We need our own semi-skirted 96-well PCR plate for research and diagnostic labs: single-use, with a skirt around the upper part of the wells only. People and robots fill it, close it with film or cap strips, run about 30 cycles between 55 and 95 °C and throw it away. Plan on 2 million plates a year.

It has to fit what labs already own. The wells follow ANSI/SLAS 4 (8 rows of 12, 9 mm apart) and the plate stays inside the 127.76 x 85.48 mm footprint. The cycler block has conical cavities, 17° included, 5.8 mm wide at the face and 11 mm deep, and its flat face runs out past the plate on all sides. Racks have the same pockets. Heated lids take plates 20 to 21 mm tall and press with up to 300 N in total at 105 °C. Cap plugs need a 5.5 mm mouth and go in 2.5 mm. Each cap takes up to 30 N to press on, in a rack, and about 15 N to pull off, often with the plate held only by its sides. Robot pads are 6 mm tall and 20 mm wide, and squeeze the long sides with up to 15 N.

Each well must take 250 µL under a closed cap, though most runs use 100 µL or less. Labs compare plates on cycling speed, so the liquid should follow the block as closely as we can manage. The well tops should stay level within 0.2 mm after a run, so that film seals and robots can still pick the plate up. People need to see the liquid from the side and tell at once which way round the plate sits. Keep it under 35 g, and let nothing that touches the liquid upset the reaction.

**Design reasoning**

**What the cycler and the hands ask**

- Lid: 300 N / 96 = 3.1 N on each well, while hot.
- Cap on: 30 N on one well, cold, with its cone in a rack. This is the worst load on a well.
- Cap off: 15 N upward on one well. A middle well is worst for the part that spans between the plate's sides.
- Grip: 15 N across the long sides.
- Heat wants a very thin well. Level tops and robot handling want a stiff plate. These two pull against each other and decide the layout.

**Thin wells in a stiff plate**

| Choice | Option | Result |
|---|---|---|
| Body | All polypropylene, one shot | Fills thin walls, but the 99 mm span grows 99 × 130e-6 × 75 K = 0.97 mm between 20 and 95 °C, and the plate is soft at lid temperature. Rejected |
| | All polycarbonate | Stiff when hot, but its melt is too viscous for long walls of 0.25 mm. Rejected |
| | Polycarbonate frame, polypropylene wells | The frame grows 0.48 mm over the same span and stays stiff at 105 °C. Chosen |
| Wells | Joined by a polypropylene web | The web would try to shrink 1.6% × 99 = 1.6 mm against the frame and bow it. Rejected |
| | 96 separate wells | Each shrinks about its own axis. Chosen |
| Fitting | Pressed in | 192 million insertions a year, each a chance of a tilted rim. Rejected |
| | Moulded in place | All 96 in one shot. Chosen |
| Deck | 3 mm | Adds about 7.5 g and takes the plate past 38 g. Rejected |
| | 1.5 mm | Bends about (2/1.5)³ = 2.4 times as far under a pulled cap. Rejected |
| | 2 mm | About 31 g in all. Chosen |

**A well sized by its cone and its mouth**

The block fixes the outside at 17° included and the caps fix the bore at 5.5 mm. With a 0.25 mm wall and a bore that narrows by about half a degree a side, the cone comes out 10.3 mm long. In a 5.8 mm cavity, 10.2 mm of it goes in.

The wall sets the speed. A full cone holds about 118 µL against 118 mm² of wall, so the liquid is 1 mm deep on average. Its time constant through the wall is 4.2e6 × 0.001 × 0.00025 / 0.2 = 5 s. A 0.5 mm wall would double that.

Above the cone the block does not touch the wall, so the barrel can thicken evenly to 0.42 mm at the collar. This eases the flow into the heavier head.

Strength, taking the cone as frictionless so that the wall carries the most:

- Cap on: 30 N over 19.4 mm² of projected cone is 1.55 MPa. The hoop stress is 1.55 × 2.9 / 0.25 = 18 MPa, against a yield of about 27 MPa when cold.
- Lid: the same working gives 1.9 MPa.

The rim stands 0.5 mm above the deck and has a flat land 0.42 mm wide for film. A flare from 6.1 to 5.5 mm leads the cap's plug in.

**A joint between plastics that do not weld**

The well fills a 6.3 mm seat and spreads over both faces of the deck. The 7.4 mm rim overlaps the top by 0.55 mm. The 7.2 mm collar overlaps the underside by 0.42 mm, except at the key notches. As the 2 mm neck cools it shortens by 0.03 mm and draws both against the deck. At 95 °C it regains only about 0.01 mm; how much grip creep leaves is to be tested.

A cap pulled with 15 N puts 15 / 7.4 mm² = 2 MPa on the collar's face and about the same in the neck. It also bends the collar's 0.4 mm root, to about 6 × 15 × 0.2 / (20 × 0.4²) = 5.6 MPa.

The neck also shrinks 1.6% × 3.15 = 0.05 mm away from its seat all round. A plain round seat would leave only friction to centre the well and stop it turning. Four 20° wedges on the collar therefore sit in notches in the seat's lower edge. Their flanks point at the well's axis, so shrinkage slides them along the notches and opens no play. They lie on the diagonals, where the deck is widest between seats.

**A skirt between the gripper and the block**

With the cones seated, the block's face is 9.5 mm below the deck's top. The skirt is 7.5 mm deep. That leaves 7 mm of wall below the 0.5 mm top radius for the 6 mm pads, and 2 mm of air over the block. Bedding under the lid takes an estimated 0.3 mm of that.

The skirt wall is 1.8 mm. If a 20 mm pad bears only on the skirt's foot, the bending stress at the deck is 6 × 15 × 5.5 / (20 × 1.8²) = 7.6 MPa, against a yield of about 60 MPa.

Three corners are cut by 4 mm and A1 is only rounded, so the odd corner shows the plate's direction. Four 2.6 mm holes go through near the corners.

**Two shots, two materials**

| Piece | Count | Material | Process | What it asks of the shape |
|---|---|---|---|---|
| Frame | 1 | Clear polycarbonate | Injection moulding, first shot | Near-even walls of 1.8 and 2 mm; 1° draft; seats and notches that open downward; gates under the short skirts, away from the gripped sides |
| Well | 96 | Clear medical polypropylene | Injection moulding over the frame, second shot, 96 cavities | An outside that only narrows below the collar; 5° draft on rim and collar; bare deck between wells for the steel to shut on |

At 2 million plates a year, a 96-cavity tool with a hot nozzle at every tip is justified. Gating at the tip keeps the mark off the rim. The floor is 0.8 mm thick to take the gate, and a 0.15 mm dimple sinks the mark above the ring that the plate stands on.

Both shots run in a clean room without release agents. The plate has no bought parts; the tool's hot runner is bought.

**Order of making**

1. Mould the frame. It goes first because its melt, at about 300 °C, would destroy finished wells.
2. Move it to the second mould, which shuts on both faces of the deck.
3. Inject all 96 wells through their seats.
4. Draw the cores and strip the plate evenly.
5. Test for pinholes, short shots and flatness, then bag.

**Check against the brief**

| Target | Verdict |
|---|---|
| 2 million a year | To be tested: one tool set running 8,000 h needs a cycle of 14 s or less |
| 9 mm pitch, 8 x 12 | Met: centres span 99 x 63 mm |
| Within 127.76 x 85.48 mm | Met: 123.8 x 81.3 mm at the skirt's foot |
| 20 to 21 mm tall | Met: 20.2 mm |
| Fits block and racks | Met: 17° cone; skirt clears the face by about 1.7 mm under the lid |
| 300 N lid at 105 °C | To be tested hot: 1.9 MPa in the wall if the rims share the force evenly, more under an uneven lid |
| Cap on, 30 N in a rack | Stress met by working, at 18 MPa; inward buckling of the 0.25 mm wall is to be tested |
| Cap off, 15 N | Joint met at about 6 MPa; the deck is to be tested, at an estimated 1.5 mm of bow and 21 MPa |
| Robot grip | Met for carrying: 7 mm of wall, 7.6 MPa. Missed for pulling out a plate that the full lid force has wedged in the block |
| 250 µL under a cap | Met: 5.5 mm mouth, and about 287 µL below a plug that is 2.5 mm in |
| Liquid follows the block | To be tested: 5 s time constant through the wall |
| Tops level within 0.2 mm after a run | To be tested |
| Liquid visible from the side | To be tested: clear grades, and no skirt over the lower 12 mm |
| Direction plain | Met: one uncut corner |
| Under 35 g | Met: about 31 g |
| Harmless to the reaction | To be tested: of the plate, liquid touches only medical polypropylene |

**Weak spots**

- At 250 µL, more than half the liquid stands above the block and will lag. Runs up to about 118 µL sit in the cone.
- The lid wedges the cones. With a friction of 0.2, freeing all of them at once takes 300 × (0.2 − 0.1495) / (0.2 + 0.1495) = 43 N. Two pads squeezing with 15 N, at a friction of 0.4, lift only 2 × 15 × 0.4 = 12 N, so such a plate must first be eased out by hand or by a lifter in the cycler. The plate's instructions, which aren't in the model yet, must call for easing it out by hand from every cycler without such a lifter. Which robot-served cyclers have one is still open: the buyer must confirm it before release, and the model lacks that confirmation.
- A cap pressed on while the plate is held only by its skirt bows the deck by an estimated 3 mm, so caps go on in a rack.
- The half skirt cannot land on the plate below, so stacked plates nest by their cones.

design.py (build123d, millimetres) builds the pieces and their assembly, and ends with product, the parts list, where each made piece names the folder of its shop programs. Its other words: bodies: what moves as one, the first standing still; joins: how the copies of a body hold; order: each copy with the way it comes from, and how far; carries: the load of its use; yearly: how many are made in a year; spec: the ratings, loads, sizes and flows of such a product.

FILE: design.py
"""Semi-skirted 96-well PCR plate: a polycarbonate frame with polypropylene wells moulded through its deck."""
from math import cos, radians, tan

from build123d import *

# Well grid, ANSI/SLAS 4
PITCH = 9
COLUMNS, ROWS = 12, 8
HEIGHT = 20.2  # tips to rims

# Frame, inside the ANSI/SLAS 1 footprint of 127.76 x 85.48
LENGTH, WIDTH = 123.5, 81  # at the deck
FRAME_HEIGHT = 7.5
DECK = 2
SKIRT_WALL = 1.8
DRAFT = 1  # on skirt, seats and holes
CORNER_CUT = 4  # at A12, H1 and H12
CORNER_R = 1.5  # on every upright edge; A1 is rounded and not cut
INSIDE_R = 0.8  # between the skirt's walls
EDGE_R = 0.5  # along the top of the skirt
ROOT_R = 0.5  # between deck and skirt
HOLE_D = 2.6
HOLE_SPAN = (114, 72)

# Joint of well and deck
SEAT_D = 6.3  # under each rim
COLLAR_D, COLLAR_HEIGHT = 7.2, 0.4  # locks the well under the deck
COLLAR_R = 0.2  # between collar and barrel
KEYS, KEY_ARC = 4, 20  # on the collar, in notches of the seat
KEY_D, KEY_HEIGHT = 7, 0.6

# Well
RIM_D, RIM_HEIGHT = 7.4, 0.5
RIM_R = 0.2
FLANGE_DRAFT = 5  # on rim and collar
MOUTH_D = 5.5  # takes the plugs of 0.2 mL cap strips
LEAD_IN_D, LEAD_IN_DEPTH = 6.1, 0.5
BORE_DRAFT = 0.5
WELL_WALL = 0.25  # in the cone; the barrel thickens evenly from there to the neck
CONE_ANGLE = 17  # included; seats in a 0.2 mL cycler block
TIP_R = 0.9
TIP_FLAT_D = 1.2  # the ring that the plate stands on
FLOOR, FLOOR_R = 0.8, 1  # thick, to take the gate
DIMPLE_D, DIMPLE_DEPTH = 0.9, 0.15  # sinks the gate mark into the tip

DECK_Z = HEIGHT - RIM_HEIGHT
CONE_SLOPE, BORE_SLOPE = tan(radians(CONE_ANGLE / 2)), tan(radians(BORE_DRAFT))
CONE_R = TIP_FLAT_D / 2 + TIP_R * tan(radians(45 - CONE_ANGLE / 4))  # where the cone would meet the tip's plane
CONE_HEIGHT = (MOUTH_D / 2 + WELL_WALL - CONE_R - HEIGHT * BORE_SLOPE) / (CONE_SLOPE - BORE_SLOPE)
PIN_TAPER = DECK * tan(radians(DRAFT))  # seats and holes widen downward
WELLS = GridLocations(PITCH, PITCH, COLUMNS, ROWS).locations
DOWN = (Align.CENTER, Align.CENTER, Align.MAX)


def keys():
    """The wedges that key a well to its seat. Their flanks point at the axis, so they stay in touch
    as the neck shrinks or warms, and keep the well centred and from turning."""
    with BuildPart() as key:
        with BuildSketch(Plane.XZ):
            Polygon((SEAT_D / 2, -DECK), (KEY_D / 2, -DECK), (SEAT_D / 2, KEY_HEIGHT - DECK), align=None)
        revolve(axis=Axis.Z, revolution_arc=KEY_ARC)
    # On the diagonals, where the deck is widest between seats
    return [place * key.part for place in PolarLocations(0, KEYS, 45 - KEY_ARC / 2)]


def make_frame():
    """Deck and half skirt. The origin is the middle of the deck's top face."""
    with BuildSketch() as outline:
        Rectangle(LENGTH, WIDTH)
        chamfer([v for v in outline.vertices() if v.X > 0 or v.Y < 0], CORNER_CUT)

    with BuildPart() as seat:
        Cone(SEAT_D / 2 + PIN_TAPER, SEAT_D / 2, DECK, align=DOWN)
        add(keys())

    with BuildPart() as frame:
        with BuildSketch() as outside:
            add(outline.sketch)
            fillet(outside.vertices(), CORNER_R)
        extrude(amount=-FRAME_HEIGHT)
        draft(frame.faces().filter_by(Axis.Z, reverse=True), Plane.XY, DRAFT)
        fillet(frame.edges().group_by(Axis.Z)[-1], EDGE_R)

        # Room under the deck
        underside = Plane.XY.offset(-DECK)
        with BuildSketch(underside) as inside:
            offset(outline.sketch, -SKIRT_WALL)
            fillet(inside.vertices(), INSIDE_R)
        extrude(amount=-FRAME_HEIGHT, mode=Mode.SUBTRACT)
        walls = [f for f in frame.faces() if abs(f.normal_at().Z) < 1e-6]
        draft(walls, underside, -DRAFT)
        fillet(frame.faces().filter_by(Axis.Z).sort_by(Axis.Z)[1].edges(), ROOT_R)

        # Corner holes and well seats
        with GridLocations(*HOLE_SPAN, 2, 2):
            Cone(HOLE_D / 2 + PIN_TAPER, HOLE_D / 2, DECK, align=DOWN, mode=Mode.SUBTRACT)
        with Locations(WELLS):
            add(seat.part, mode=Mode.SUBTRACT)
    return frame.part


def make_well():
    """One well. The origin is on its axis, where the rim bears on the deck."""
    flange = tan(radians(FLANGE_DRAFT))
    wall = WELL_WALL / cos(radians(CONE_ANGLE / 2))  # across the axis
    tip_z, collar_z = -DECK_Z, -DECK - COLLAR_HEIGHT
    dimple_z, floor_z = tip_z + DIMPLE_DEPTH, tip_z + FLOOR
    knee_r, knee_z = CONE_R + CONE_HEIGHT * CONE_SLOPE, tip_z + CONE_HEIGHT
    tip = (CONE_R, tip_z)
    shoulder = (SEAT_D / 2, collar_z)
    rim = (RIM_D / 2 - RIM_HEIGHT * flange, RIM_HEIGHT)
    floor = (CONE_R + FLOOR * CONE_SLOPE - wall, floor_z)

    with BuildPart() as well:
        with BuildSketch(Plane.XZ) as section:
            with BuildLine():
                Polyline(
                    (0, dimple_z), (DIMPLE_D / 2 - DIMPLE_DEPTH, dimple_z), (DIMPLE_D / 2, tip_z),  # dimple
                    tip, (knee_r, knee_z), shoulder,  # cone and barrel
                    (COLLAR_D / 2 - COLLAR_HEIGHT * flange, collar_z), (COLLAR_D / 2, -DECK),  # collar
                    (SEAT_D / 2 + PIN_TAPER, -DECK), (SEAT_D / 2, 0),  # neck
                    (RIM_D / 2, 0), rim,
                    (LEAD_IN_D / 2, RIM_HEIGHT), (MOUTH_D / 2, RIM_HEIGHT - LEAD_IN_DEPTH),  # mouth
                    (knee_r - wall, knee_z), floor, (0, floor_z),  # inside
                    close=True,
                )
            make_face()
            for corner, radius in (tip, TIP_R), (shoulder, COLLAR_R), (rim, RIM_R), (floor, FLOOR_R):
                fillet(section.vertices().sort_by_distance(corner)[0], radius)
        revolve(axis=Axis.Z)
        add(keys())
    return well.part


if __name__ == "__main__":
    frame, well = make_frame(), make_well()
    deck = Location((0, 0, DECK_Z))
    assembly = Compound(children=[
        deck * frame,  # Frame-1
        *[deck * place * well for place in WELLS],  # Well
    ])

wells = [f"Well-{n + 1}" for n in range(COLUMNS * ROWS)]
D6 = 5 * ROWS + 4  # a middle well, where the deck gives most
middle, d6 = wells[D6], WELLS[D6].position
skirt = [0, -WIDTH / 2, DECK_Z - FRAME_HEIGHT / 2]
over_rims = [0, 0, HEIGHT]
mouth = [d6.X, d6.Y, HEIGHT]
well_depth = HEIGHT - FLOOR
flare = 2 * FRAME_HEIGHT * tan(radians(DRAFT))
seat_depth = round(CONE_HEIGHT, 1)  # only the cones enter a rack or block, and the skirt hangs clear
grams = 31
weight = round(grams * 9.81 / 1000, 2)  # N, empty
lid_force = 300  # N, shared by all rims
friction = 0.2  # of the cones in an aluminium block
release = round(lid_force * (friction - CONE_SLOPE) / (friction + CONE_SLOPE))  # N, frees the cones that the lid has wedged
cap_depth, cap_push, cap_pull = 2.5, 30, 15  # mm, N, N
cap_give, release_give = 1.5, 2  # how far the deck bows under cap_pull and under release, held by its skirt
cap = "one cap of a 0.2 mL 8-cap strip, in place of film"
block = "0.2 mL 96-well cycler block"
product = {
    "name": "Semi-skirted 96-well PCR plate",
    "yearly": 2000000,
    "pieces": {
        "Frame": {"folder": "frame", "material": "PC", "finish": "clear"},
        "Well": {"folder": "well", "material": "PP medical", "finish": "clear"},
    },
    "bodies": {"plate": ["Frame-1", *wells]},
    "joins": [[name, "Frame-1", "overmould"] for name in wells],
    # The wells are not pushed in: the second shot moulds all of them in their seats
    "order": [{"put": ["Frame-1"]}, {"put": wells, "from": [0, 0, 1], "travel": 25}],
    "carries": [{"on": wells, "newtons": lid_force}],  # the heated lid; in use the block bears it on the cones, not the floor on the tips
    "spec": {
        "size": [LENGTH + flare, WIDTH + flare, HEIGHT],
        "grams": grams,
        "loads": [{"on": middle, "newtons": cap_push, "way": [0, 0, -1], "at": mouth}],
        # Mates come from outside and are not drawn. Where the hand holds the mate (tip, film, cap, lid), no piece is gripped,
        # and "at" is where the mate meets the plate
        "acts": [
            {"act": "plate grip", "mate": "fingers or padded robot jaws", "from": 0, "to": 0.5, "grip": "Frame-1", "at": skirt,
             "by": ["pads against opposite skirt walls"], "curve": [[0, 0], [0.2, 5], [0.5, 15]], "source": "usual"},
            {"act": "lift", "mate": "bench", "from": 0, "to": 30, "grip": "Frame-1", "at": skirt,
             "by": ["weight"], "curve": [[0, weight], [30, weight]], "source": "worked"},
            {"act": "plate in nest", "mate": "96-well rack or centrifuge adapter", "from": 0, "to": seat_depth, "grip": "Frame-1", "at": skirt,
             "by": ["weight", "cones meet their seats"], "curve": [[0, -weight], [seat_depth - 0.2, -weight], [seat_depth, 2]], "source": "weight worked, seating force usual"},
            {"act": "pipette into a well", "mate": "200 uL pipette tip", "from": 0, "to": well_depth, "at": mouth, "hold": "Frame-1",
             "by": ["tip meets the well's floor"], "curve": [[0, 0], [well_depth - 0.2, 0], [well_depth, 1]], "source": "usual"},
            {"act": "rub film onto the rims", "mate": "sealing film and applicator", "from": 0, "to": LENGTH, "at": over_rims, "hold": "Frame-1",
             "by": ["friction of the applicator, pressed down with 20 N on a column of rims"], "curve": [[0, 0], [2, 7], [PITCH, 6], [LENGTH, 6]], "source": "worked"},
            {"act": "strip cap", "mate": cap, "from": 0, "to": cap_depth, "at": mouth, "hold": "Frame-1",
             "by": ["plug stretches the mouth", "the rack bears the well's cone"], "curve": [[0, 0], [LEAD_IN_DEPTH, 22], [1, 14], [cap_depth - 0.2, 16], [cap_depth, cap_push]], "source": "usual"},
            {"act": "load the cycler", "mate": block, "from": 0, "to": seat_depth, "grip": "Frame-1", "at": skirt,
             "by": ["weight", "cones meet their seats"], "curve": [[0, -weight], [seat_depth - 0.3, -weight], [seat_depth, 5]], "source": "weight worked, seating force usual"},
            {"act": "heated lid clamp", "mate": "heated lid", "from": 0, "to": 0.3, "at": over_rims,
             "by": ["all 96 rims share the force, and their cones bed into the block"], "curve": [[0, 0], [0.15, 50], [0.3, lid_force]], "source": "usual"},
            {"act": "lift out of the cycler", "mate": block, "from": 0, "to": release_give + seat_depth, "grip": "Frame-1", "at": skirt,
             "by": ["wedged cones", "the deck bows", "weight"], "curve": [[0, 0], [release_give, release], [release_give + 0.4, weight], [release_give + seat_depth, weight]], "source": "worked"},
            {"act": "seal peel", "mate": "sealing film", "from": 0, "to": LENGTH, "at": over_rims, "hold": "Frame-1",
             "by": ["adhesive"], "curve": [[0, 0], [PITCH, 8], [40, 15], [110, 15], [LENGTH, 0]], "source": "usual"},
            {"act": "snap cap open", "mate": cap, "from": 0, "to": cap_give + cap_depth, "at": mouth, "hold": "Frame-1",
             "by": ["plug rubs in the mouth", "the deck bows"], "curve": [[0, 0], [cap_give, cap_pull], [cap_give + 1, 10], [cap_give + cap_depth, 0]], "source": "force usual, the deck's give worked"},
        ],
    },
}
